We need an air-powered parallel gripper with two jaws for the people who build small assembly machines. They line up five or six grippers in a row and pick parts 28 mm apart, so ours has to fit that pitch, in a space 65 mm wide and 140 mm long without air fittings. Keep it under 320 g, because it rides on fast slides. Both jaws must move together so that the part is centred: 8 mm total stroke at 400 mm/s. At 6 bar, with fingers gripping 40 mm beyond the body, I want 66.2 N closing and 53 N opening, counted over both jaws, for parts up to 0.68 kg. Some parts are held from inside.

Customers already have 22 mm split clamps, up to 30 mm long, and plates with two M5 screws 32 mm apart. Either should hold it. Their fingers go on with two M4 screws, 10 mm apart, and their air fittings are M5. Air is filtered, 3 to 7 bar, and the halls are clean, at -5 to 60 °C. Expect 60 cycles a minute over two shifts. Fingers get bumped, so each jaw should stand 65 N along the gripper's length, 27 N m tilting it along its travel and 16 N m sideways.

We'd sell about 600 a year. Parts and labour have to stay under €150 each. We're a small machine shop that cuts metal from bar, with €2,000 at most for special tooling and one fitter who puts these together with hand tools.

The designer's answer:

**What the fingers ask of the drive**

A 0.68 kg part weighs 6.7 N. With 66.2 N of grip and a friction coefficient of 0.15, the fingers hold 9.9 N, which leaves about 3 N for acceleration. The grip figure is therefore a real need.

The hardest load is a bump. 27 N m about the guide line equals 519 N at the fingertip, 52 mm above that line. The 28 mm pitch limits the thickness, and the 22 mm clamp limits the cylinder.

**Decisions**

1. **One cylinder in the clamped barrel.** Two small cylinders lying along the jaws' travel would also work, but they need a gear to keep the jaws together and leave the barrel empty. One piston moves both jaws equally. It is driven by air both ways, so it also grips from inside.

2. **Bore 16 mm, rod 7 mm.** At 6 bar the piston pushes 201 mm² × 0.6 MPa = 121 N and pulls 163 × 0.6 = 98 N. A 12 mm bore gives 68 N. Less about 10 N of seal drag, that is under 66.2 N before the mechanism takes its share. A 20 mm bore leaves 1 mm of wall in a 22 mm barrel, too little for a cover thread.

3. **A wedge with 45° slots.** A pin on the plunger carries two rollers, each in a slanted slot of one jaw. Bell cranks would need two levers, two pivots and sliding joints at their ends, all made 600 times a year. At 45° a 4 mm piston stroke moves each jaw 4 mm. Slots at 60° to the axis would shorten the stroke to 2.3 mm, but leave 111 × 2.3 / 4 = 64 N in all, too little even without friction.

4. **Jaw plates one behind the other.** With the jaws end to end in the 52.5 mm pocket, each gets about 22 mm of length. Two 8 mm rollers and 4 mm of travel then leave a guide pitch of some 10 mm, and 27 N m puts 2,700 N on each pin. Overlapping plates, each 5 mm thick, allow a pitch of 32 mm and 844 N.

5. **Rollers on fixed pins.** Two hardened 4 mm pins cross the pocket, each with one 9.9 mm long roller that carries both plates. A bump at the fingertip also loads the 45° slot, which adds half of 519 N to one pin. With 1,100 N at mid-span over 10 mm, it sees 1,100 × 10 / 4 / 6.28 = 440 MPa, which suits hardened steel. In normal gripping the jaws tilt opposite ways, so one bears on a roller's top and the other on its bottom, and the loads largely cancel before they reach the pin.

6. **Side loads go to the pocket's walls.** The jaws are ground as a pair to 0.04 mm of total play. Each finger is 10 × 10 mm and bears on both walls near the pocket's mouth. The walls are 6.5 mm thick, which makes the body 23 mm thick.

7. **A blade that stops the plunger twisting.** The opposed slots push the two rollers apart sideways. At 7 bar that is 70 N on each, 6.5 mm apart. A blade 17 mm wide between the jaws takes the twist with 70 × 6.5 / 17 = 27 N at its edges.

8. **Air ports that keep the pitch free.** The opening ports are in the neck's narrow sides and the closing ports in the end cover, two of each, so the customer can choose a side. At 400 mm/s the piston takes 80 cm³/s. Through a 2.5 mm passage that is 16 m/s.

**Materials and making at 600 a year**

The tooling limit rules out a die-cast body and the cost aim favours few different pieces, so the metal is cut from bar and one jaw serves both sides.

- **Body:** 7075-T6 aluminium, sawn from flat bar, turned and milled, then hard anodised. Steel would be 2.8 times as heavy and break the mass limit. Bore, seal recess, rod guide and cover thread share one chucking, so they must lie on one axis and open downward.
- **Jaws:** 16MnCr5, milled, case hardened below the finger threads, ground and nickel plated. Inside corners have radii for the cutters.
- **Rollers:** 100Cr6, turned, hardened and ground to 7.97 mm for 8 mm slots.
- **Plunger:** 16MnCr5, turned, with a milled blade. It is hardened and ground, and the rod is hard chromed.
- **Piston:** 7075-T6, turned. Centred, it runs 0.1 mm clear of the bore all round. The rod's 0.04 mm of play in its 14 mm guide lets the lower end lean 0.04 × 48.5 / 14 = 0.14 mm, so it can touch; a closer rod fit or a smaller head must prevent that.
- **End cover and stopper ring:** turned from 6061-T6 and brass.
- **Label:** PET foil, cut on a low-cost steel-rule die.
- **Bought:** guide pins, a needle roller as the plunger's pin, set screws, snap ring, seals, port plugs and, loose in the box but not in the model yet, two pilot-operated check valves. Standard ground pins save grinding our own.

There are no cables. The customer's valve and throttles connect by hose, with one of the check valves in each line, and a spare port can take a back-pressure sensor.

**Assembly and service**

1. Grease the rod seal and push it up the bore. Follow with the stopper ring, nose first, and the snap ring.
2. Fit the pin and drive rollers to the plunger. Lay on one jaw, the guide rollers, then the other jaw. Each guide roller is caught between an open and a closed slot.
3. Lower this group into the pocket. Spread the fingers until the slots pinch the rollers, which then lie 0.2 mm below their pin holes, within the lead-ins. Push in the guide pins and lock them with the set screws.
4. Screw the piston, with its seal, onto the plunger from below, using a screwdriver. The jaws stop the plunger turning.
5. Screw in the end cover with its O-ring. Plug one port of each pair, test for leaks, stroke and force, and stick on the label.

The piston seal is replaced with the end cover off and the piston unscrewed. The rod seal also needs the snap ring out.

**Check against the brief**

- **Grip, 66.2 and 53 N:** to be tested. After seal drag the wedge must pass 60% of the piston's force. The estimate is 75% when greased, or 83 and 66 N.
- **Payload, 0.68 kg:** follows from the grip; to be tested with it. Held from inside, only 0.15 × 53 - 6.7 = 1.3 N is left for acceleration. The buyer has to say how hard the slides accelerate; fingers that hold by shape may be needed.
- **Stroke, 8 mm, jaws together:** met, 4 mm each.
- **Speed, 400 mm/s:** to be tested. There is no cushion, so the customer's throttles must soften the stops.
- **Pitch, 28 mm:** met by the body, open with plates. The body is 23 mm thick, or 25 mm over M5 screw heads, which stand 2 mm out of their counterbores. That leaves 3 mm for a plate between grippers, or 5 mm if the counterbores are made 5 mm deep. The buyer has to tell us how thick the plates are.
- **Space, 65 × 140 mm:** met, 56.2 mm over the label and 127 mm over the lower plug.
- **Mass, 320 g:** met by the gripper alone, about 270 g. With the two check valves, which ride along, it is open: they have 320 - 270 = 50 g between them, or 25 g each, and are still to be picked and weighed.
- **65 N along the gripper:** met. Even all on one pin, it gives 26 MPa.
- **27 N m:** to be tested. The pins bear it by the sum above, but a bump also goes through the jaw, a drive roller and the plunger.
- **16 N m sideways:** to be tested. It puts about 900 N on a strip of finger 2.9 mm high, some 33 MPa on average and far more at the wall's top edge. The jaw's plate, 3.4 mm thick between its slots, bends too and has to be calculated first.
- **Clamp, plate, finger screws and air fittings:** met, with fittings up to 8 mm across flats in the cover. The barrel is 38 mm long and the cover's rim passes through the clamp.
- **Air at 3 to 7 bar, -5 to 60 °C:** nitrile piston and rod seals rated for 10 bar are chosen; starting at 3 bar in the cold is to be tested.
- **60 cycles a minute, two shifts:** life to be tested.
- **€150:** not costed. One jaw design, bought pins and simple turned pieces serve it; the ground jaws and the two check valves work against it. Parts and labour have to be priced before release.
- **Tooling, €2,000:** not costed. Only the label needs a die.
- **One fitter with hand tools:** met by the order above.

The slots don't lock themselves, so on its own the gripper lets go when the air fails, and a part thrown off a fast slide can hurt someone. Two pilot-operated check valves with hand vents therefore come in the box, one for each air line. They go into the hoses close to the gripper and ride on the slide, on top of the gripper's own mass. Each lets air out only while the customer's valve feeds the other line. They also keep the jaws under force with the supply off, so the instructions must say to vent both by hand before reaching between the fingers. How long they hold the grip has to be tested before release.

Two trade-offs remain. The pocket has no wiper, which suits only clean halls. The side play, 0.03 mm at the pocket's mouth and 0.04 mm at its floor, lets a 40 mm finger rock by about 0.03 + 40 × 0.07 / 23 = 0.15 mm from side to side.

design.py (build123d, millimetres) builds the pieces and their assembly, and ends with product, the parts list, where each made piece names the folder of its shop programs. Its other words: bodies: what moves as one, the first standing still; joins: how the copies of a body hold; joints: a tree, each at 0 in the pose drawn; flexible: thin and springy; stops: copies that meet at the end of a range; loops: pins that close a linkage; couples: gears, screws, belts and cables; order: each copy with the way it comes from, and how far; show: about six seconds of the product at work; stands: false if it is held, hung or bolted down; mounted: what a wall, door or bench holds; along: threaded on before the wire is fixed; carries: the load of its use; yearly: how many are made in a year; spec: the ratings, loads, sizes and flows of such a product; drives: what moves each axis; tools: tool points with their payload; tolerances: datums, sizes and fits that matter, by piece.

FILE: design.py
"""Flat pneumatic two-jaw parallel gripper: bore 16, double-acting, 8 mm total stroke, drawn open."""

import math

from build123d import *


# Threads: (major diameter, pitch)
M3, M4, M5 = (3, 0.5), (4, 0.7), (5, 0.8)
COVER_THREAD = (18, 1)  # M18x1
EDGE = 0.3  # broken edges and the mouths of holes
ROOT_R = 0.5  # inside corners of hardened pieces
RUN = 0.03  # play of the running fits

# Cylinder and wedge; they sweep 1.45 cm3 of air a cycle. Fits are finished sizes, coats included
BORE = 16  # burnished, anodised and polished to Ra 0.4
ROD_D, ROD_PLAY = 7, 0.04  # hard chromed; opening has four fifths of the closing force
STROKE = 4  # of the piston
SLOT_ANGLE = 45  # drive slots to the piston's axis
JAW_STROKE = round(STROKE * math.tan(math.radians(SLOT_ANGLE)), 2)
OVERTRAVEL, DRIVE_OVERTRAVEL = 0.4, 0.6  # of a jaw, at both ends of the guide slots and of the drive slot

# Body, outside; heights from the barrel's end
BARREL_D, BARREL_L = 22, 38  # shank for a 22 mm split clamp, h7 over its coat
THICK = 23
NECK_W, NECK_D, NECK_H = 32.5, 36, 22  # across its flats, over its turned corners, high
HEAD_W, HEAD_D, HEAD_H = 56, 59, 36
HEAD_Z = BARREL_L + NECK_H
TOP_Z = HEAD_Z + HEAD_H
TOP_EDGE = 0.5
POCKET_L, POCKET_R = 52.5, 3.2
PIN_PITCH, PIN_Z = 32, TOP_Z - 12  # the guide line
MOUNT_PITCH, MOUNT_Z = 32, TOP_Z - 29.5
MOUNT_D, MOUNT_CBORE_D, MOUNT_CBORE_DEPTH, MOUNT_SINK_D = 5.5, 9, 3, 6.5  # for ISO 4762 M5 screws
LOCK_Y, LOCK_SINK_D = -8.2, 3.8  # M3 set screws over the guide pins
LOCK_L = 8
PORT_Z = BARREL_L + 5  # opening ports, M5x0.8 for standard air fittings
PORT_TAP, PORT_DRILL = 6.3, 7.6  # depths
PORT_SINK_D = 5.5
PASSAGE_D = 2.5  # from each port to its chamber
PLUG_L, PLUG_HEAD_D, PLUG_HEAD_H = 4, 8.5, 2.5  # blanking plug of a spare port; its head seats on the port's face
PLUG_RING = (5.5, 1)  # bore and cord of the O-ring under its head
PLUG_GROOVE_D, PLUG_GROOVE_DEPTH = 7.6, 0.8

# Jaw; heights from the guide line, X from the gripper's middle
FINGER_W, FINGER_T = 10, 10
FINGER_GAP = 20  # open
FINGER_TOP = TOP_Z - PIN_Z + 26
FINGER_HOLE_END, FINGER_HOLE_PITCH, FINGER_SINK_D = 5, 10, 4.8  # M4 for the user's fingers
FINGER_HOLES = [FINGER_TOP - FINGER_HOLE_END - k * FINGER_HOLE_PITCH for k in range(2)]
FINGER_IN, FINGER_OUT = -FINGER_GAP / 2, -FINGER_GAP / 2 - FINGER_W
FINGER_FOOT = 8.5  # its rounded root clears the other jaw's plate and tongue past the closed stop; from here up the finger bears on both walls of the pocket
TONGUE_L, TONGUE_TOP = 10.8, TOP_Z - PIN_Z + 1  # covers the wedge between the fingers
TONGUE_END = FINGER_IN + TONGUE_L
PLATE_X0, PLATE_X1 = -21.5, 21.9
PLATE_Z0, PLATE_Z1 = -11.5, 7
HEEL_Z = 6.5  # the plate widens behind the finger from here down
BEVEL = 2.8  # the plate's far end clears the pocket's round corner
EDGE_RUN_OUT = 2.5  # the tongue's inner edge is broken up to this far from the finger
CORNER_R = 2.6  # milled inside corners of the plate
RECESS_W, RECESS_TOP = 23, 6  # room for the plunger's blade
RECESS_X = -JAW_STROKE / 2
SIDE_PLAY, PLATE_Y = 0.015, 0.005  # to each wall of the pocket, and half that between the plates: the jaws are ground as a pair to 0.04 in all
FLOOR_GAP = 0.2  # under the plates, which rest on the pocket's floor until the guide pins lift them
POCKET_W, POCKET_DEPTH = FINGER_T + 2 * SIDE_PLAY, TOP_Z - PIN_Z - PLATE_Z0 + FLOOR_GAP

# Pins and rollers
GUIDE_PIN_D, GUIDE_PIN_L = 4, 22  # ISO 8734
DRIVE_PIN_D, DRIVE_PIN_L = 3, 9.8  # DIN 5402 needle roller
SLOT_W = 8  # of all three slots in a jaw
GUIDE_ROLLER_L, DRIVE_ROLLER_L = 9.9, 3.3
ROLLER_LEAD = 0.5  # lets a guide pin find its roller's bore
GREASE_D, GREASE_W = 4.8, 2  # groove in a guide roller's bore
DRIVE_Z = -STROKE / 2  # the plunger pin from the guide line, jaws open

# End cover; heights from its shoulder
RIM_D, RIM_H = BARREL_D - 0.2, 2.5  # over the knurl, so that the barrel's clamp slides over it
KNURL_TEETH, KNURL_PITCH, KNURL_DEPTH = 84, 0.8, 0.25  # straight
COVER_L = 9  # six turns of thread; its end is the piston's stop
COVER_RING = (16.5, 1.5)  # O-ring bore and cord
COVER_GROOVE_D, COVER_GROOVE_W = 16.6, 2  # holds the O-ring against the rim, and is the thread's relief
COVER_RING_Z = COVER_GROOVE_W / 2
COVER_WELL_D, COVER_WELL_DEPTH = 13, 1  # lets the air under the piston
COVER_PORT_PITCH = 9.5  # closing ports, M5x0.8, for air fittings of 8 across flats
SPANNER_D, SPANNER_DEPTH, SPANNER_PITCH = 3.2, 3, 11  # for a face spanner or two-pin bit with 3 mm pins

# Piston; heights from its underside
PISTON_D, PISTON_HEAD_L = BORE - 0.2, 10  # the rod guides it, and only its seal touches the bore
PISTON_NECK_D, PISTON_L = 11, 28  # the neck reaches up the gland to the rod, and keeps the dead air small
PISTON_GROOVE_D, PISTON_GROOVE_W, PISTON_RING_Z = 11, 2.1, 6.5  # for a 16 x 11 x 2 pneumatic piston seal
PISTON_RING_W, PISTON_RING_LIP = 2, 0.15  # its Z-shaped web is a soft spring, and each bead is pressed in by this much
PILOT_DEPTH = 3  # centres the piston on the rod
PISTON_DRILL = 13  # from its top
DRIVER_W, DRIVER_DEPTH = 1.5, 1.2  # screwdriver slot

# Plunger; heights from its shoulder in the piston
SHOULDER_Z = COVER_L + PISTON_L - PILOT_DEPTH  # in the body, jaws open
STUD_L, STUD_RELIEF_L, STUD_RELIEF_D = 7.5, 1.6, 3.8
PISTON_TAP = PILOT_DEPTH + STUD_L + 1.5 * M5[1]
ROD_LEAD_L, ROD_LEAD = 1, 0.3  # passes the rod seal
EYE_Z = PIN_Z + DRIVE_Z - SHOULDER_Z
PLUNGER_L = EYE_Z + 3.5
HUB_Z = EYE_Z - 7  # the rod widens from here
BLADE_T, BLADE_L, BLADE_CORNER = 3, 18, 2
BLADE_W = 17  # the two drive slots twist the plunger, and the blade leans on the jaws with this leverage
BLADE_PLAY = 0.1  # to each jaw's recess, which stays as milled
RECESS_Y = BLADE_T / 2 + BLADE_PLAY

# Body, inside; heights from the barrel's end
SEAT_D, SEAT_LEAD_L = 19, 0.5  # squeezes the cover's O-ring by a fifth
THREAD_Z, THREAD_DEPTH = COVER_GROOVE_W + (SEAT_D - COVER_THREAD[0]) / 2, COVER_L + 0.5  # for the end cover
MOUTH_D, MOUTH_DEPTH = COVER_THREAD[0] - COVER_THREAD[1], THREAD_DEPTH + 1.5  # the thread runs out here
LEAD_L = 1.5  # lead-in that the piston's seal passes
STOP_Z = COVER_L + PISTON_HEAD_L + STROKE  # shoulder that ends the closing stroke, on 57 mm2 of the piston's head
GLAND_D, GLAND_Z = 12, 47.2  # leads the opening air down to the piston; its conical end seats the stopper ring
STOPPER_D, STOPPER_BORE, STOPPER_T = GLAND_D - 0.1, ROD_D + 0.5, 1.2
SNAP_WIRE, SNAP_GAP = 1, 5  # DIN 7993 B12
SNAP_GROOVE_W = 1.1
SNAP_PLAY = 0.1  # under the stopper ring
SNAP_Z = GLAND_Z - STOPPER_T - SNAP_PLAY - SNAP_WIRE / 2
SEAL_D, SEAL_H, SEAL_LIP = 10, 2.1, 0.15  # U-cup; each lip is pressed in by this much
STOPPER_NOSE_D, STOPPER_NOSE_L = SEAL_D - 0.2, 0.8  # enters the seal's recess, and keeps the outer lip on its wall
SEAL_Z = GLAND_Z + STOPPER_NOSE_L + SEAL_H + 0.4  # floor of its recess
SEAL_FLOOR_D, SEAL_RUN_OUT = SEAL_D - 0.2, 0.5  # the reamed recess runs out at its floor
GUIDE_Z, THROAT_D = 64.5, 8.5  # the rod guide ends here, in a cone and a wider throat that holds grease
CONE_ANGLE = 118  # of the gland's end and the throat's

# Type label
LABEL_W, LABEL_H, LABEL_R, LABEL_T = 16, 26, 4, 0.2
LABEL_Z = TOP_Z - 17

UP = (Align.CENTER, Align.CENTER, Align.MIN)
DOWN = (Align.CENTER, Align.CENTER, Align.MAX)


def pair(pitch):
    return (-pitch / 2, pitch / 2)


def tap_drill(thread):
    return thread[0] - thread[1]


def drill_point(d, angle=140):
    return d / 2 / math.tan(math.radians(angle / 2))


def turned(points):
    """The solid that a closed (radius, height) outline sweeps about Z."""
    with BuildPart() as solid:
        with BuildSketch(Plane.XZ):
            Polygon(*points, align=None)
        revolve(axis=Axis.Z)
    return solid.part


def mouth(d, sink_d):
    """The room of a 90 degree countersink, below z = 0."""
    return turned([(0, 0), (0, (d - sink_d) / 2), (d / 2, (d - sink_d) / 2), (sink_d / 2, 0)])


def port(passage_depth):
    """The room of an M5 air port and its passage, below z = 0."""
    r, core, bore = M5[0] / 2, tap_drill(M5) / 2, PASSAGE_D / 2
    cone_end = PORT_DRILL + drill_point(tap_drill(M5) - PASSAGE_D)
    return turned([(0, 0), (0, -passage_depth), (bore, -passage_depth), (bore, -cone_end), (core, -PORT_DRILL), (core, -PORT_TAP),
                   (r, -PORT_TAP), (r, r - PORT_SINK_D / 2), (PORT_SINK_D / 2, 0)])


def seat_outline():
    """(radius, height) of the O-ring's seat in the barrel's end."""
    return [(SEAT_D / 2 + EDGE, 0), (SEAT_D / 2, SEAT_LEAD_L), (SEAT_D / 2, COVER_GROOVE_W)]


def bore_outline():
    """(radius, height) of the cylinder from the cover's thread to the gland."""
    return [(MOUTH_D / 2, MOUTH_DEPTH), (BORE / 2, MOUTH_DEPTH + LEAD_L), (BORE / 2, STOP_Z), (GLAND_D / 2 + EDGE, STOP_Z), (GLAND_D / 2, STOP_Z + EDGE)]


def gland_cone(d):
    """Height at which the gland's conical end has this diameter."""
    return GLAND_Z + drill_point(STOPPER_D - 2 * EDGE - d, CONE_ANGLE)


def make_body():
    floor_z = TOP_Z - POCKET_DEPTH
    thread_r = COVER_THREAD[0] / 2
    cylinder = turned([(0, 0), *seat_outline(), (thread_r, THREAD_Z), (thread_r, THREAD_DEPTH), (MOUTH_D / 2, THREAD_DEPTH), *bore_outline(),
                       (GLAND_D / 2, gland_cone(GLAND_D)), (SEAL_D / 2, gland_cone(SEAL_D)), (SEAL_D / 2, SEAL_Z - SEAL_RUN_OUT), (SEAL_FLOOR_D / 2, SEAL_Z),
                       (ROD_D / 2, SEAL_Z), (ROD_D / 2, GUIDE_Z), (THROAT_D / 2, GUIDE_Z + drill_point(THROAT_D - ROD_D, CONE_ANGLE)), (THROAT_D / 2, floor_z), (0, floor_z)])
    air_port = port(NECK_W / 2)
    pin_mouth, lock_mouth = mouth(GUIDE_PIN_D, GUIDE_PIN_D + 2 * EDGE), mouth(M3[0], LOCK_SINK_D)
    cbore_mouth, mount_mouth = mouth(MOUNT_CBORE_D, MOUNT_CBORE_D + 2 * EDGE), mouth(MOUNT_D, MOUNT_SINK_D)
    front = Plane.XZ.offset(THICK / 2)
    with BuildPart() as body:
        # Neck and head: turned, with flats on four sides
        with BuildSketch(Plane.XY.offset(BARREL_L)):
            Circle(NECK_D / 2)
            Rectangle(NECK_W, THICK, mode=Mode.INTERSECT)
        extrude(amount=NECK_H)
        chamfer(body.edges().group_by(Axis.Z)[0], EDGE)
        with BuildSketch(Plane.XY.offset(HEAD_Z)):
            Circle(HEAD_D / 2)
            Rectangle(HEAD_W, THICK, mode=Mode.INTERSECT)
        extrude(amount=HEAD_H)
        chamfer(body.edges().group_by(Axis.Z)[-1], TOP_EDGE)
        Cylinder(BARREL_D / 2, BARREL_L, align=UP)
        chamfer(body.edges().sort_by(Axis.Z)[0], EDGE)
        # Jaw pocket
        with BuildSketch(Plane.XY.offset(TOP_Z)):
            RectangleRounded(POCKET_L, POCKET_W, POCKET_R)
        extrude(amount=-POCKET_DEPTH, mode=Mode.SUBTRACT)
        chamfer(body.faces().sort_by(Axis.Z)[-1].inner_wires()[0].edges(), EDGE)
        # Cylinder, gland, rod guide and snap ring groove
        add(cylinder, mode=Mode.SUBTRACT)
        with Locations((0, 0, SNAP_Z - SNAP_WIRE / 2)):
            Cylinder((GLAND_D + SNAP_WIRE) / 2, SNAP_GROOVE_W, align=UP, mode=Mode.SUBTRACT)
        # An opening port on each side of the neck
        with Locations(*[Plane((x, 0, PORT_Z), z_dir=(x, 0, 0)) for x in pair(NECK_W)]):
            add(air_port, mode=Mode.SUBTRACT)
        # Guide pin holes through both walls
        with Locations(front), Locations(*[(x, PIN_Z) for x in pair(PIN_PITCH)]):
            Hole(GUIDE_PIN_D / 2, THICK)
        with Locations(*[Plane((x, y, PIN_Z), z_dir=(0, y, 0)) for x in pair(PIN_PITCH) for y in pair(THICK)]):
            add(pin_mouth, mode=Mode.SUBTRACT)
        # Set screw holes down to the pins
        with Locations(*[(x, LOCK_Y, TOP_Z) for x in pair(PIN_PITCH)]):
            Cylinder(M3[0] / 2, TOP_Z - PIN_Z, align=DOWN, mode=Mode.SUBTRACT)
            add(lock_mouth, mode=Mode.SUBTRACT)
        # Mounting holes
        with Locations(front), Locations(*[(x, MOUNT_Z) for x in pair(MOUNT_PITCH)]):
            CounterBoreHole(MOUNT_D / 2, MOUNT_CBORE_D / 2, MOUNT_CBORE_DEPTH, THICK)
            add(cbore_mouth, mode=Mode.SUBTRACT)
        with Locations(*[Plane((x, y, MOUNT_Z), z_dir=(0, way, 0)) for x in pair(MOUNT_PITCH) for y, way in ((MOUNT_CBORE_DEPTH - THICK / 2, -1), (THICK / 2, 1))]):
            add(mount_mouth, mode=Mode.SUBTRACT)
    return body.part


def own_slot():
    """(x, z) of the two ends of the guide slot under the finger, which opens to the plate's end."""
    return [(PLATE_X0 - SLOT_W / 2, 0), (OVERTRAVEL - PIN_PITCH / 2, 0)]


def far_slot():
    """(x, z) of the two ends of the closed guide slot."""
    return [(PIN_PITCH / 2 - JAW_STROKE - OVERTRAVEL, 0), (PIN_PITCH / 2 + OVERTRAVEL, 0)]


def drive_slot():
    """(x, z) of the two ends of the slanted slot."""
    rise = DRIVE_OVERTRAVEL * STROKE / JAW_STROKE
    return [(DRIVE_OVERTRAVEL, DRIVE_Z - rise), (-JAW_STROKE - DRIVE_OVERTRAVEL, DRIVE_Z + STROKE + rise)]


def finger_outline():
    """(x, z) up the finger's inner face, over its tip and down its outer face."""
    return [(FINGER_IN, FINGER_TOP - EDGE), (FINGER_IN - EDGE, FINGER_TOP), (FINGER_OUT + EDGE, FINGER_TOP), (FINGER_OUT, FINGER_TOP - EDGE)]


def plate_outline():
    """(x, z) of plate, tongue and finger, anticlockwise; inside corners have their radius as a third value."""
    heel = FINGER_OUT - PLATE_X0
    return [(PLATE_X0, PLATE_Z0), (PLATE_X1, PLATE_Z0), (PLATE_X1, PLATE_Z1), (TONGUE_END, PLATE_Z1, CORNER_R), (TONGUE_END, TONGUE_TOP - EDGE),
            (TONGUE_END - EDGE, TONGUE_TOP), (FINGER_IN, TONGUE_TOP, ROOT_R), *finger_outline(), (FINGER_OUT, HEEL_Z, CORNER_R), (PLATE_X0, HEEL_Z - heel)]


def make_jaw():
    """The left jaw, with its plate behind; turned half round it is the right one."""
    rear, inner = Plane.XZ.offset(-FINGER_T / 2), Plane.XZ.offset(-PLATE_Y)
    hole_mouth = mouth(M4[0], FINGER_SINK_D)
    with BuildPart() as jaw:
        # Plate, tongue and the rear half of the finger
        with BuildSketch(rear) as outline:
            Polygon(*[corner[:2] for corner in plate_outline()], align=None)
            for x, z, radius in [corner for corner in plate_outline() if len(corner) == 3]:
                fillet(outline.vertices().sort_by_distance((x, z))[0], radius)
        extrude(amount=FINGER_T / 2 - PLATE_Y)
        chamfer(jaw.edges().group_by(Axis.Y)[-1], EDGE)
        chamfer(jaw.edges().group_by(Axis.Y)[0], EDGE)
        # The inner edge stays full round the finger
        with BuildSketch(inner):
            add(outline.sketch_local)
            with Locations((FINGER_IN + EDGE_RUN_OUT, 0)):
                Rectangle(PIN_PITCH, 2 * FINGER_TOP, align=(Align.MAX, Align.MIN), mode=Mode.INTERSECT)
        extrude(amount=-EDGE)
        # Bevel on the far end
        with BuildSketch(Plane.XY.offset(PLATE_Z0)):
            Polygon((PLATE_X1 - BEVEL, FINGER_T / 2), (PLATE_X1, FINGER_T / 2 - BEVEL), (PLATE_X1, FINGER_T / 2), align=None)
        extrude(amount=PLATE_Z1 - PLATE_Z0, mode=Mode.SUBTRACT)
        # The finger has the pocket's full width
        with BuildSketch(inner):
            Polygon((FINGER_OUT, FINGER_FOOT), (FINGER_IN, FINGER_FOOT), *finger_outline(), align=None)
        extrude(amount=FINGER_T / 2 + PLATE_Y)
        chamfer(jaw.edges().group_by(Axis.Y)[0], EDGE)
        # Rounded root where the finger stands on the plate
        with BuildSketch(inner):
            with Locations((FINGER_OUT, FINGER_FOOT - ROOT_R)):
                Rectangle(FINGER_W + ROOT_R, TONGUE_TOP - FINGER_FOOT + ROOT_R, align=(Align.MIN, Align.MIN))
        extrude(amount=ROOT_R)
        with Locations((FINGER_OUT, PLATE_Y - ROOT_R, FINGER_FOOT - ROOT_R)):
            Cylinder(ROOT_R, FINGER_W + ROOT_R, rotation=(0, 90, 0), align=UP, mode=Mode.SUBTRACT)
        with Locations((FINGER_IN + ROOT_R, PLATE_Y - ROOT_R, FINGER_FOOT - ROOT_R)):
            Cylinder(ROOT_R, TONGUE_TOP - FINGER_FOOT + ROOT_R, align=UP, mode=Mode.SUBTRACT)
        # Guide slots and drive slot
        with BuildSketch(rear):
            for start, end in (own_slot(), far_slot(), drive_slot()):
                SlotCenterPoint((Vector(start) + Vector(end)) / 2, end, SLOT_W)
        extrude(amount=FINGER_T / 2, mode=Mode.SUBTRACT)
        # Recess for the plunger's blade, open below
        with BuildSketch(Plane.XZ.offset(-RECESS_Y)):
            with Locations((RECESS_X, RECESS_TOP)):
                RectangleRounded(RECESS_W, RECESS_TOP - PLATE_Z0 + 2 * CORNER_R, CORNER_R, align=(Align.CENTER, Align.MAX))
        extrude(amount=RECESS_Y, mode=Mode.SUBTRACT)
        # Tapped holes for the user's fingers
        with Locations(*[Plane((FINGER_IN, 0, z), z_dir=(1, 0, 0)) for z in FINGER_HOLES]):
            Hole(M4[0] / 2, FINGER_W)
        with Locations(*[Plane((x, 0, z), z_dir=(way, 0, 0)) for z in FINGER_HOLES for x, way in ((FINGER_IN, 1), (FINGER_OUT, -1))]):
            add(hole_mouth, mode=Mode.SUBTRACT)
    return jaw.part


def roller(pin_d, length, lead):
    with BuildPart() as ring:
        Cylinder((SLOT_W - RUN) / 2, length, align=UP)
        chamfer(ring.edges().filter_by(GeomType.CIRCLE), EDGE)
        Hole((pin_d + RUN) / 2, length)  # the bought pin keeps its size, so the bore has the play
        chamfer(ring.edges().filter_by(GeomType.CIRCLE).group_by(SortBy.RADIUS)[0], lead)
    return ring.part


def make_guide_roller():
    """One roller carries both jaws. The grip tilts them opposite ways, so one bears on its top and the other on its bottom; they also move opposite ways,
    so it rolls on both, and their loads largely cancel before they reach the pin."""
    ring = roller(GUIDE_PIN_D, GUIDE_ROLLER_L, ROLLER_LEAD)
    with BuildPart() as guide:
        add(ring)
        with Locations((0, 0, GUIDE_ROLLER_L / 2)):
            Cylinder(GREASE_D / 2, GREASE_W, mode=Mode.SUBTRACT)
    return guide.part


def make_drive_roller():
    return roller(DRIVE_PIN_D, DRIVE_ROLLER_L, EDGE)


def make_plunger():
    r, stud, relief, hub = (ROD_D - ROD_PLAY) / 2, M5[0] / 2, STUD_RELIEF_D / 2, BLADE_W / 2
    with BuildPart() as plunger:
        with BuildSketch(Plane.XZ) as outline:
            Polygon((0, -STUD_L), (relief, -STUD_L), (stud, stud - relief - STUD_L), (stud, -STUD_RELIEF_L), (relief, -STUD_RELIEF_L), (relief, 0),
                    (r - ROD_LEAD, 0), (r, ROD_LEAD_L), (r, HUB_Z), (hub, HUB_Z + hub - r), (hub, PLUNGER_L - BLADE_CORNER), (hub - BLADE_CORNER, PLUNGER_L),
                    (0, PLUNGER_L), align=None)
            fillet([outline.vertices().sort_by_distance((relief, z))[0] for z in (0, -STUD_RELIEF_L)], ROOT_R)
        revolve(axis=Axis.Z)
        # Two flats leave the blade that lies between the jaws
        with BuildSketch(Plane.YZ):
            with Locations(*[(y, PLUNGER_L) for y in pair(BLADE_T + BLADE_W)]):
                RectangleRounded(BLADE_W, 2 * BLADE_L, ROOT_R)
        extrude(amount=BLADE_W, both=True, mode=Mode.SUBTRACT)
        # The pin is a push fit in the ground eye, and the pocket's walls keep it in
        with Locations(Plane.XZ), Locations((0, EYE_Z)):
            Hole(DRIVE_PIN_D / 2, BLADE_T)
    return plunger.part


def make_piston():
    r, neck, core = PISTON_D / 2, PISTON_NECK_D / 2, tap_drill(M5) / 2
    floor_z, drill_z = PISTON_L - PILOT_DEPTH, PISTON_L - PISTON_DRILL
    tap_z = PISTON_L - PISTON_TAP
    with BuildPart() as piston:
        with BuildSketch(Plane.XZ):
            Polygon((0, 0), (r - EDGE, 0), (r, EDGE), (r, PISTON_HEAD_L - EDGE), (r - EDGE, PISTON_HEAD_L), (neck, PISTON_HEAD_L),
                    (neck, PISTON_L - EDGE), (neck - EDGE, PISTON_L), (ROD_D / 2 + EDGE, PISTON_L), (ROD_D / 2, PISTON_L - EDGE),
                    (ROD_D / 2, floor_z), (M5[0] / 2, floor_z), (M5[0] / 2, tap_z), (core, tap_z), (core, drill_z), (0, drill_z - drill_point(2 * core)), align=None)
            with Locations((PISTON_GROOVE_D / 2, PISTON_RING_Z)):
                Rectangle(r, PISTON_GROOVE_W, align=(Align.MIN, Align.CENTER), mode=Mode.SUBTRACT)
        revolve(axis=Axis.Z)
        Box(BORE, DRIVER_W, DRIVER_DEPTH, align=UP, mode=Mode.SUBTRACT)
    return piston.part


def make_stopper_ring():
    with BuildPart() as ring:
        Cylinder(STOPPER_D / 2, STOPPER_T, align=UP)
        chamfer(ring.edges().filter_by(GeomType.CIRCLE), EDGE)
        Cylinder(STOPPER_NOSE_D / 2, STOPPER_T + STOPPER_NOSE_L, align=UP)
        Hole(STOPPER_BORE / 2, STOPPER_T + STOPPER_NOSE_L)
    return ring.part


def make_end_cover():
    rim, thread, root = RIM_D / 2, COVER_THREAD[0] / 2, COVER_GROOVE_D / 2
    air_port = port(RIM_H + COVER_L)
    pin = SPANNER_D / 2
    spanner_hole = turned([(0, 0), (0, -SPANNER_DEPTH - drill_point(SPANNER_D)), (pin, -SPANNER_DEPTH), (pin, -EDGE), (pin + EDGE, 0)])
    with BuildPart() as cover:
        # Knurled rim
        with BuildSketch(Plane.XZ):
            Polygon((0, -RIM_H), (rim - EDGE, -RIM_H), (rim, EDGE - RIM_H), (rim, -EDGE), (rim - EDGE, 0), (root, 0), (root, COVER_GROOVE_W),
                    (thread, COVER_GROOVE_W), (thread, COVER_L - thread + root), (root, COVER_L),
                    (COVER_WELL_D / 2, COVER_L), (COVER_WELL_D / 2, COVER_L - COVER_WELL_DEPTH), (0, COVER_L - COVER_WELL_DEPTH), align=None)
        revolve(axis=Axis.Z)
        with BuildSketch():
            with PolarLocations(rim, KNURL_TEETH):
                RegularPolygon(KNURL_DEPTH, 4)
        extrude(amount=-RIM_H, mode=Mode.SUBTRACT)
        # Two closing ports in the underside
        with Locations(*[Plane((x, 0, -RIM_H), z_dir=(0, 0, -1)) for x in pair(COVER_PORT_PITCH)]):
            add(air_port, mode=Mode.SUBTRACT)
        # Two spanner holes between them
        with Locations(*[Plane((0, y, -RIM_H), z_dir=(0, 0, -1)) for y in pair(SPANNER_PITCH)]):
            add(spanner_hole, mode=Mode.SUBTRACT)
    return cover.part


def make_label():
    with BuildPart() as label:
        with BuildSketch():
            RectangleRounded(LABEL_W, LABEL_H, LABEL_R)
        extrude(amount=LABEL_T)
    return label.part


# Bought parts


def o_ring(bore, cord):
    with BuildPart() as ring:
        Torus((bore + cord) / 2, cord / 2)
    return ring.part


def make_guide_pin():
    lead = 0.63
    with BuildPart() as pin:
        Cylinder(GUIDE_PIN_D / 2, GUIDE_PIN_L)
        fillet(pin.edges().sort_by(Axis.Z)[-1], EDGE)
        chamfer(pin.edges().sort_by(Axis.Z)[0], lead * math.tan(math.radians(15)), lead, reference=pin.faces().sort_by(Axis.Z)[0])
    return pin.part


def make_plunger_pin():
    with BuildPart() as pin:
        Cylinder(DRIVE_PIN_D / 2, DRIVE_PIN_L)
        fillet(pin.edges().filter_by(GeomType.CIRCLE), EDGE)
    return pin.part


def make_set_screw():
    """ISO 4026 flat point socket set screw, below z = 0."""
    d, key = M3[0], 1.5
    with BuildPart() as screw:
        Cylinder(d / 2, LOCK_L, align=DOWN)
        chamfer(screw.edges().sort_by(Axis.Z)[0], 0.12 * d)
        with BuildSketch():
            RegularPolygon(key / 2, 6, major_radius=False)
        extrude(amount=-0.4 * LOCK_L, mode=Mode.SUBTRACT)
    return screw.part


def make_port_plug():
    """Its head bears on z = 0, round the groove of its O-ring."""
    r, head, groove, key, lead = M5[0] / 2, PLUG_HEAD_D / 2, PLUG_GROOVE_D / 2, 2.5, 0.5
    with BuildPart() as plug:
        with BuildSketch(Plane.XZ):
            Polygon((0, -PLUG_L), (r - lead, -PLUG_L), (r, lead - PLUG_L), (r, PLUG_GROOVE_DEPTH), (groove, PLUG_GROOVE_DEPTH), (groove, 0), (head, 0),
                    (head, PLUG_HEAD_H - EDGE), (head - EDGE, PLUG_HEAD_H), (0, PLUG_HEAD_H), align=None)
        revolve(axis=Axis.Z)
        with BuildSketch(Plane.XY.offset(PLUG_HEAD_H)):
            RegularPolygon(key / 2, 6, major_radius=False)
        extrude(amount=-key, mode=Mode.SUBTRACT)
    return plug.part


def make_plug_seal():
    return o_ring(*PLUG_RING)


def make_piston_seal():
    """Two narrow beads on a Z-shaped web, about z = 0; it seals both ways."""
    inner, outer, half = PISTON_GROOVE_D / 2 - PISTON_RING_LIP, BORE / 2 + PISTON_RING_LIP, PISTON_RING_W / 2
    middle, bead = (inner + outer) / 2, PISTON_RING_W / 5
    side = [(outer - 2 * bead, -half), (outer - bead, -half), (outer, -bead / 2), (outer, bead / 2), (outer - bead, half), (middle + bead, half), (middle - bead, bead / 2)]
    with BuildPart() as seal:
        with BuildSketch(Plane.XZ):
            Polygon(*side, *[(2 * middle - r, -z) for r, z in side], align=None)
        revolve(axis=Axis.Z)
    return seal.part


def make_cover_o_ring():
    return o_ring(*COVER_RING)


def make_rod_seal():
    """U-cup with its heel on z = 0 and its lips down, toward the pressure."""
    inner, outer = ROD_D / 2, SEAL_D / 2
    middle, lip = (inner + outer) / 2, (outer - inner) / 4
    with BuildPart() as seal:
        with BuildSketch(Plane.XZ):
            Polygon((inner + SEAL_LIP, 0), (inner, -SEAL_H / 2), (inner - SEAL_LIP, lip - SEAL_H), (inner, -SEAL_H), (inner + lip, -SEAL_H), (middle, -SEAL_H / 2),
                    (outer - lip, -SEAL_H), (outer, -SEAL_H), (outer + SEAL_LIP, lip - SEAL_H), (outer, -SEAL_H / 2), (outer - SEAL_LIP, 0), align=None)
        revolve(axis=Axis.Z)
    return seal.part


def make_snap_ring():
    gap = math.degrees(2 * math.asin(SNAP_GAP / GLAND_D))
    with BuildPart() as ring:
        Torus(GLAND_D / 2, SNAP_WIRE / 2, major_angle=360 - gap, rotation=(0, 0, gap / 2))
    return ring.part


def at(x, y, z):
    """A point of the standing gripper, from its height above the barrel's end."""
    return [x, y, PLUG_HEAD_H + RIM_H + z]


DRIVE_ROLLERS = pair(DRIVE_ROLLER_L + 2 * RECESS_Y)  # middles; front, then rear

if __name__ == "__main__":
    jaw, guide_roller, drive_roller = make_jaw(), make_guide_roller(), make_drive_roller()
    guide_pin, lock_screw, plug, plug_seal = make_guide_pin(), make_set_screw(), make_port_plug(), make_plug_seal()
    forward = (90, 0, 0)
    spare_ports = [Location(at(NECK_W / 2, 0, PORT_Z), (0, 90, 0)), Location(at(COVER_PORT_PITCH / 2, 0, -RIM_H), (180, 0, 0))]
    assembly = Compound(children=[
        Location(at(0, 0, 0)) * make_body(),  # Body-1
        Location(at(0, 0, PIN_Z)) * jaw,  # Jaw-1
        Location(at(0, 0, PIN_Z), (0, 0, 180)) * jaw,  # Jaw-2
        *[Location(at(x, 0, PIN_Z), forward) * guide_pin for x in pair(PIN_PITCH)],  # Guide pin
        *[Location(at(x, LOCK_Y, PIN_Z + GUIDE_PIN_D / 2 + LOCK_L)) * lock_screw for x in pair(PIN_PITCH)],  # Set screw
        *[Location(at(x, GUIDE_ROLLER_L / 2, PIN_Z), forward) * guide_roller for x in pair(PIN_PITCH)],  # Guide roller
        *[Location(at(0, y + DRIVE_ROLLER_L / 2, PIN_Z + DRIVE_Z), forward) * drive_roller for y in DRIVE_ROLLERS],  # Drive roller
        Location(at(0, 0, SHOULDER_Z)) * make_plunger(),  # Plunger-1
        Location(at(0, 0, PIN_Z + DRIVE_Z), forward) * make_plunger_pin(),  # Plunger pin-1
        Location(at(0, 0, COVER_L)) * make_piston(),  # Piston-1
        Location(at(0, 0, COVER_L + PISTON_RING_Z)) * make_piston_seal(),  # Piston seal-1
        Location(at(0, 0, SEAL_Z)) * make_rod_seal(),  # Rod seal-1
        Location(at(0, 0, GLAND_Z - STOPPER_T)) * make_stopper_ring(),  # Stopper ring-1
        Location(at(0, 0, SNAP_Z)) * make_snap_ring(),  # Snap ring-1
        Location(at(0, 0, 0)) * make_end_cover(),  # End cover-1
        Location(at(0, 0, COVER_RING_Z)) * make_cover_o_ring(),  # Cover O-ring-1
        *[place * plug for place in spare_ports],  # Port plug
        *[place * Pos(0, 0, PLUG_GROOVE_DEPTH / 2) * plug_seal for place in spare_ports],  # Plug seal
        Plane(at(-HEAD_W / 2, 0, LABEL_Z), x_dir=(0, -1, 0), z_dir=(-1, 0, 0)).location * make_label(),  # Label-1
    ])


def thread(size, male, start, end):
    return {"male": male, "d": size[0], "pitch": size[1], "from": start, "to": end}


def put(copies, way, travel):
    return {"put": copies, "from": way, "travel": travel}


X, Y, Z = [1, 0, 0], [0, 1, 0], [0, 0, 1]
LEFT, FRONT, BELOW = [-1, 0, 0], [0, -1, 0], [0, 0, -1]
BAR, MOST_BAR = 6, 7
PISTON_AREA, ROD_AREA = math.pi * BORE**2 / 4, math.pi * ROD_D**2 / 4
PUSH, PULL, MOST_PUSH = int(PISTON_AREA * BAR / 10), int((PISTON_AREA - ROD_AREA) * BAR / 10), int(PISTON_AREA * MOST_BAR / 10)  # N, before friction
SEAL_DRAG = 10  # N, of both greased lip seals
# Greased, the wedge passes three quarters of the piston's force to fingers of full reach: 83 N closing and 66 N opening.
CLOSING, OPENING = 66.2, 53  # N at 6 bar
FINGER_REACH, PAYLOAD = 40, 0.68  # mm; kg, a tenth of the closing force
MOST_GRIP = MOST_PUSH * STROKE / JAW_STROKE / 2  # N on one jaw
AXIAL_LOAD, JAW_MOMENT, SIDE_MOMENT = 65, 27, 16  # N, N m and N m that a jaw may bear
GRIP_Z = TOP_Z + FINGER_REACH
SLOT_X, SLOT_Z = math.sin(math.radians(SLOT_ANGLE)), math.cos(math.radians(SLOT_ANGLE))
JAWS = ["left jaw", "right jaw"]  # the rear plate's, the front plate's
PLUG = "blanking plug M5, hexagon socket 2.5, with captive NBR O-ring 5.5 x 1 under its head, 10 bar"

# Supply: air at 3 to 7 bar from the host's 5/2 valve, with meter-out throttles. The neck's ports open the jaws and the cover's ports close them
# The gripper has no cable, board, magnet or bumper; the host senses the grip by back pressure at a spare port.
# Lubricant: lithium high-pressure grease NLGI 2 on slots, rollers, pins, blade and pocket; pneumatic grease on bore, rod and seals. The air needs no oil.
product = {
    "name": "Pneumatic two-jaw parallel gripper, bore 16",
    "yearly": 600,
    "pieces": {
        "Body": {"folder": "body", "material": "aluminium 7075-T6", "finish": "#26282b anodised",
                 "threads": [thread(COVER_THREAD, False, [0, 0, THREAD_Z], [0, 0, THREAD_DEPTH]),
                             *[thread(M5, False, [x, 0, PORT_Z], [x - math.copysign(PORT_TAP, x), 0, PORT_Z]) for x in pair(NECK_W)]]},
        "Jaw": {"folder": "jaw", "material": "case-hardening steel 16MnCr5", "finish": "#857f73 matt nickel",
                "threads": [thread(M4, False, [FINGER_IN, 0, z], [FINGER_OUT, 0, z]) for z in FINGER_HOLES]},
        "Guide roller": {"folder": "guide_roller", "material": "bearing steel 100Cr6", "finish": "ground steel, greased"},
        "Drive roller": {"folder": "drive_roller", "material": "bearing steel 100Cr6", "finish": "ground steel, greased"},
        "Plunger": {"folder": "plunger", "material": "case-hardening steel 16MnCr5", "finish": "hard chrome",
                    "threads": [thread(M5, True, [0, 0, -STUD_RELIEF_L], [0, 0, -STUD_L])]},
        "Piston": {"folder": "piston", "material": "aluminium 7075-T6", "finish": "aluminium",
                   "threads": [thread(M5, False, [0, 0, PISTON_L - PILOT_DEPTH], [0, 0, PISTON_L - PILOT_DEPTH - STUD_L])]},
        "Stopper ring": {"folder": "stopper_ring", "material": "brass C360", "finish": "brass"},
        "End cover": {"folder": "end_cover", "material": "aluminium 6061-T6", "finish": "nickel",
                      "threads": [thread(COVER_THREAD, True, [0, 0, COVER_GROOVE_W], [0, 0, COVER_L]),
                                  *[thread(M5, False, [x, 0, -RIM_H], [x, 0, PORT_TAP - RIM_H]) for x in pair(COVER_PORT_PITCH)]]},
        "Label": {"folder": "label", "material": "PET", "finish": "#4a4e50 plastic"},
        "Guide pin": {"bought": "parallel pin ISO 8734 4 m6 x 22, hardened and ground", "material": "hardened steel, 60 HRC", "finish": "ground steel", "grams": 2.2},
        "Plunger pin": {"bought": "needle roller DIN 5402 NRB 3 x 9.8, hardened and ground", "material": "hardened steel, 60 HRC", "finish": "ground steel", "grams": 0.54},
        "Set screw": {"bought": "ISO4026 M3x8", "finish": "blackened steel"},
        "Port plug": {"bought": PLUG, "material": "brass", "finish": "nickel", "grams": 1.6, "threads": [thread(M5, True, [0, 0, 0], [0, 0, -PLUG_L])]},
        "Plug seal": {"bought": PLUG, "material": "rubber NBR", "finish": "black rubber", "grams": 0.02},
        "Piston seal": {"bought": "low-friction pneumatic piston seal 16 x 11 x 2, NBR Z-profile lip seal, double-acting, 10 bar", "material": "rubber NBR", "finish": "black rubber", "grams": 0.2},
        "Cover O-ring": {"bought": "ORING 16.5x1.5", "material": "rubber NBR", "finish": "black rubber"},
        "Rod seal": {"bought": "low-friction pneumatic rod seal 7 x 10 x 2.1, NBR u-cup, 10 bar", "material": "rubber NBR", "finish": "black rubber", "grams": 0.1},
        "Snap ring": {"bought": "round wire snap ring DIN 7993 B12, in a bore 12, wire 1", "material": "spring steel", "finish": "steel, oiled", "grams": 0.2, "flexible": True},
    },
    "tolerances": {"Body": {"features": [{"at": [BARREL_D / 2, 0, BARREL_L / 2], "size": "h7"}]}},
    "bodies": {
        "body": ["Body-1"],
        "piston": ["Piston-1", "Piston seal-1", "Plunger-1", "Plunger pin-1"],
        "left jaw": ["Jaw-1"],
        "right jaw": ["Jaw-2"],
        **{f"guide roller {k + 1}": [f"Guide roller-{k + 1}"] for k in range(len(JAWS))},
        **{f"drive roller {k + 1}": [f"Drive roller-{k + 1}"] for k in range(len(DRIVE_ROLLERS))},
    },
    "joins": [
        ["Label-1", "Body-1", "glue"],
        *[[screw, nut, "glue"] for screw, nut in (("Plunger-1", "Piston-1"), ("End cover-1", "Body-1"), ("Set screw-1", "Body-1"), ("Set screw-2", "Body-1"))],
    ],
    "joints": [
        {"name": "piston", "type": "slide", "on": "body", "moves": "piston", "at": at(0, 0, COVER_L + PISTON_RING_Z), "axis": Z, "range": [0, STROKE]},
        {"name": "left jaw", "type": "slide", "on": "body", "moves": "left jaw", "at": at(0, FINGER_T / 4, PIN_Z), "axis": X, "range": [0, JAW_STROKE]},
        {"name": "right jaw", "type": "slide", "on": "body", "moves": "right jaw", "at": at(0, -FINGER_T / 4, PIN_Z), "axis": LEFT, "range": [0, JAW_STROKE]},
        *[{"name": f"guide roller {k + 1}", "type": "hinge", "on": "body", "moves": f"guide roller {k + 1}", "at": at(x, 0, PIN_Z), "axis": Y}
          for k, x in enumerate(pair(PIN_PITCH))],
        *[{"name": f"drive roller {k + 1}", "type": "hinge", "on": "piston", "moves": f"drive roller {k + 1}", "at": at(0, y, PIN_Z + DRIVE_Z), "axis": Y}
          for k, y in enumerate(DRIVE_ROLLERS)],
    ],
    "loops": [{"type": "slot", "between": [JAWS[1 - k], f"drive roller {k + 1}"], "at": at(0, y, PIN_Z + DRIVE_Z), "axis": Y, "along": [-math.copysign(SLOT_X, y), 0, SLOT_Z]}
              for k, y in enumerate(DRIVE_ROLLERS)],
    "couples": [{"follows": f"guide roller {k + 1}", "drive": jaw, "between": [f"Guide roller-{k + 1}", f"Jaw-{k + 1}"], "friction": True} for k, jaw in enumerate(JAWS)],
    "stops": [{"joint": "piston", "at": 0, "between": ["Piston-1", "End cover-1"]}, {"joint": "piston", "at": STROKE, "between": ["Piston-1", "Body-1"]}],
    # The ratings are those of closing; opening has four fifths of them, since the rod takes a fifth of the piston's face
    "drives": [{"joint": "piston", "by": ["Body-1", "Piston-1"], "rated": PUSH, "peak": MOST_PUSH, "speed": 400}],
    "tools": [{"on": "Jaw-1", "at": at(0, 0, GRIP_Z), "payload_kg": PAYLOAD}],
    "order": [
        {"put": ["Body-1"]},
        # Bore, rod guide, pocket and every seal are greased before they go together
        put(["Rod seal-1"], BELOW, 55),
        put(["Stopper ring-1"], BELOW, 50),  # nose first
        put(["Snap ring-1"], BELOW, 50),
        # Slots, rollers and blade are greased. Each guide roller is caught between the open slot of one jaw and the closed slot of the other
        {"group": "wedge", "steps": [
            {"put": ["Plunger-1"]},
            put(["Plunger pin-1"], FRONT, 12),
            put(["Drive roller-1"], FRONT, 10),
            put(["Drive roller-2"], Y, 10),
            put(["Jaw-1"], Y, 15),
            put(["Guide roller-1", "Guide roller-2"], FRONT, 15),
            put(["Jaw-2"], FRONT, 15),
        ]},
        put(["@wedge"], Z, 80),
        # The jaws are set on the pocket's floor and spread until the slots' ends pinch both rollers, which then lie 0.2 under their pin holes, within the lead-in
        put(["Guide pin-1", "Guide pin-2"], FRONT, 25),
        put(["Set screw-1", "Set screw-2"], Z, 15),
        {"group": "piston", "steps": [{"put": ["Piston-1"]}, put(["Piston seal-1"], BELOW, 12)]},
        put(["@piston"], BELOW, 40),
        {"group": "cover", "steps": [{"put": ["End cover-1"]}, put(["Cover O-ring-1"], Z, 12)]},
        put(["@cover"], BELOW, 12),
        put(["Port plug-1", "Plug seal-1"], X, 10),
        put(["Port plug-2", "Plug seal-2"], BELOW, 10),
        put(["Label-1"], LEFT, 10),
    ],
    "show": [
        {"move": {"piston": STROKE}, "seconds": 1.5},
        {"move": {"piston": STROKE}, "seconds": 0.7},
        {"move": {"piston": 0}, "seconds": 1.5},
        {"move": {"piston": STROKE}, "seconds": 0.5},
        {"move": {"piston": 0}, "seconds": 0.5},
        {"move": {"piston": STROKE}, "seconds": 0.5},
        {"move": {"piston": 0}, "seconds": 0.5},
    ],
    "stands": False,
    "mounted": ["Body-1"],
    "carries": [{"on": [jaw], "newtons": AXIAL_LOAD} for jaw in ("Jaw-1", "Jaw-2")],
    "spec": {
        "size": [HEAD_W, THICK, PLUG_HEAD_H + RIM_H + PIN_Z + FINGER_TOP],
        "grams": 270,
        "mates": [["Body-1", "M5"], ["End cover-1", "M5"], ["Jaw-1", "M4"], ["Jaw-2", "M4"]],
        # Both jaws work at once: each gives half of the grip, and has half of what the seals leave of the piston's force
        "work": [{"drive": "piston", "by": "fluid", "out": jaw, "travel": JAW_STROKE, "newtons": grip / 2, "rated": (force - SEAL_DRAG) / 2}
                 for jaw in JAWS for grip, force in ((CLOSING, PUSH), (OPENING, PULL))],
        "loads": [
            {"on": "Jaw-1", "newtons": MOST_GRIP, "way": LEFT, "at": at(FINGER_IN, 0, GRIP_Z)},
            {"on": "Jaw-2", "newtons": MOST_GRIP, "way": X, "at": at(-FINGER_IN, 0, GRIP_Z)},
            *[{"on": "Jaw-1", "newtons": round(1000 * moment / (GRIP_Z - PIN_Z)), "way": way, "at": at(FINGER_IN - FINGER_W / 2, 0, GRIP_Z)}
              for moment, ways in ((JAW_MOMENT, (X, LEFT)), (SIDE_MOMENT, (Y, FRONT))) for way in ways],
            {"in": "Body-1", "bar": MOST_BAR},
        ],
        "flows": [
            {"of": "air", "bar": MOST_BAR, "in": at(1 - NECK_W / 2, 0, PORT_Z), "out": at((PISTON_NECK_D + BORE) / 4, 0, STOP_Z - STROKE / 2), "bore": 2},
            {"of": "air", "bar": MOST_BAR, "in": at(-COVER_PORT_PITCH / 2, 0, 1 - RIM_H), "out": at(0, 0, COVER_L - COVER_WELL_DEPTH / 2), "bore": 2},
        ],
    },
}
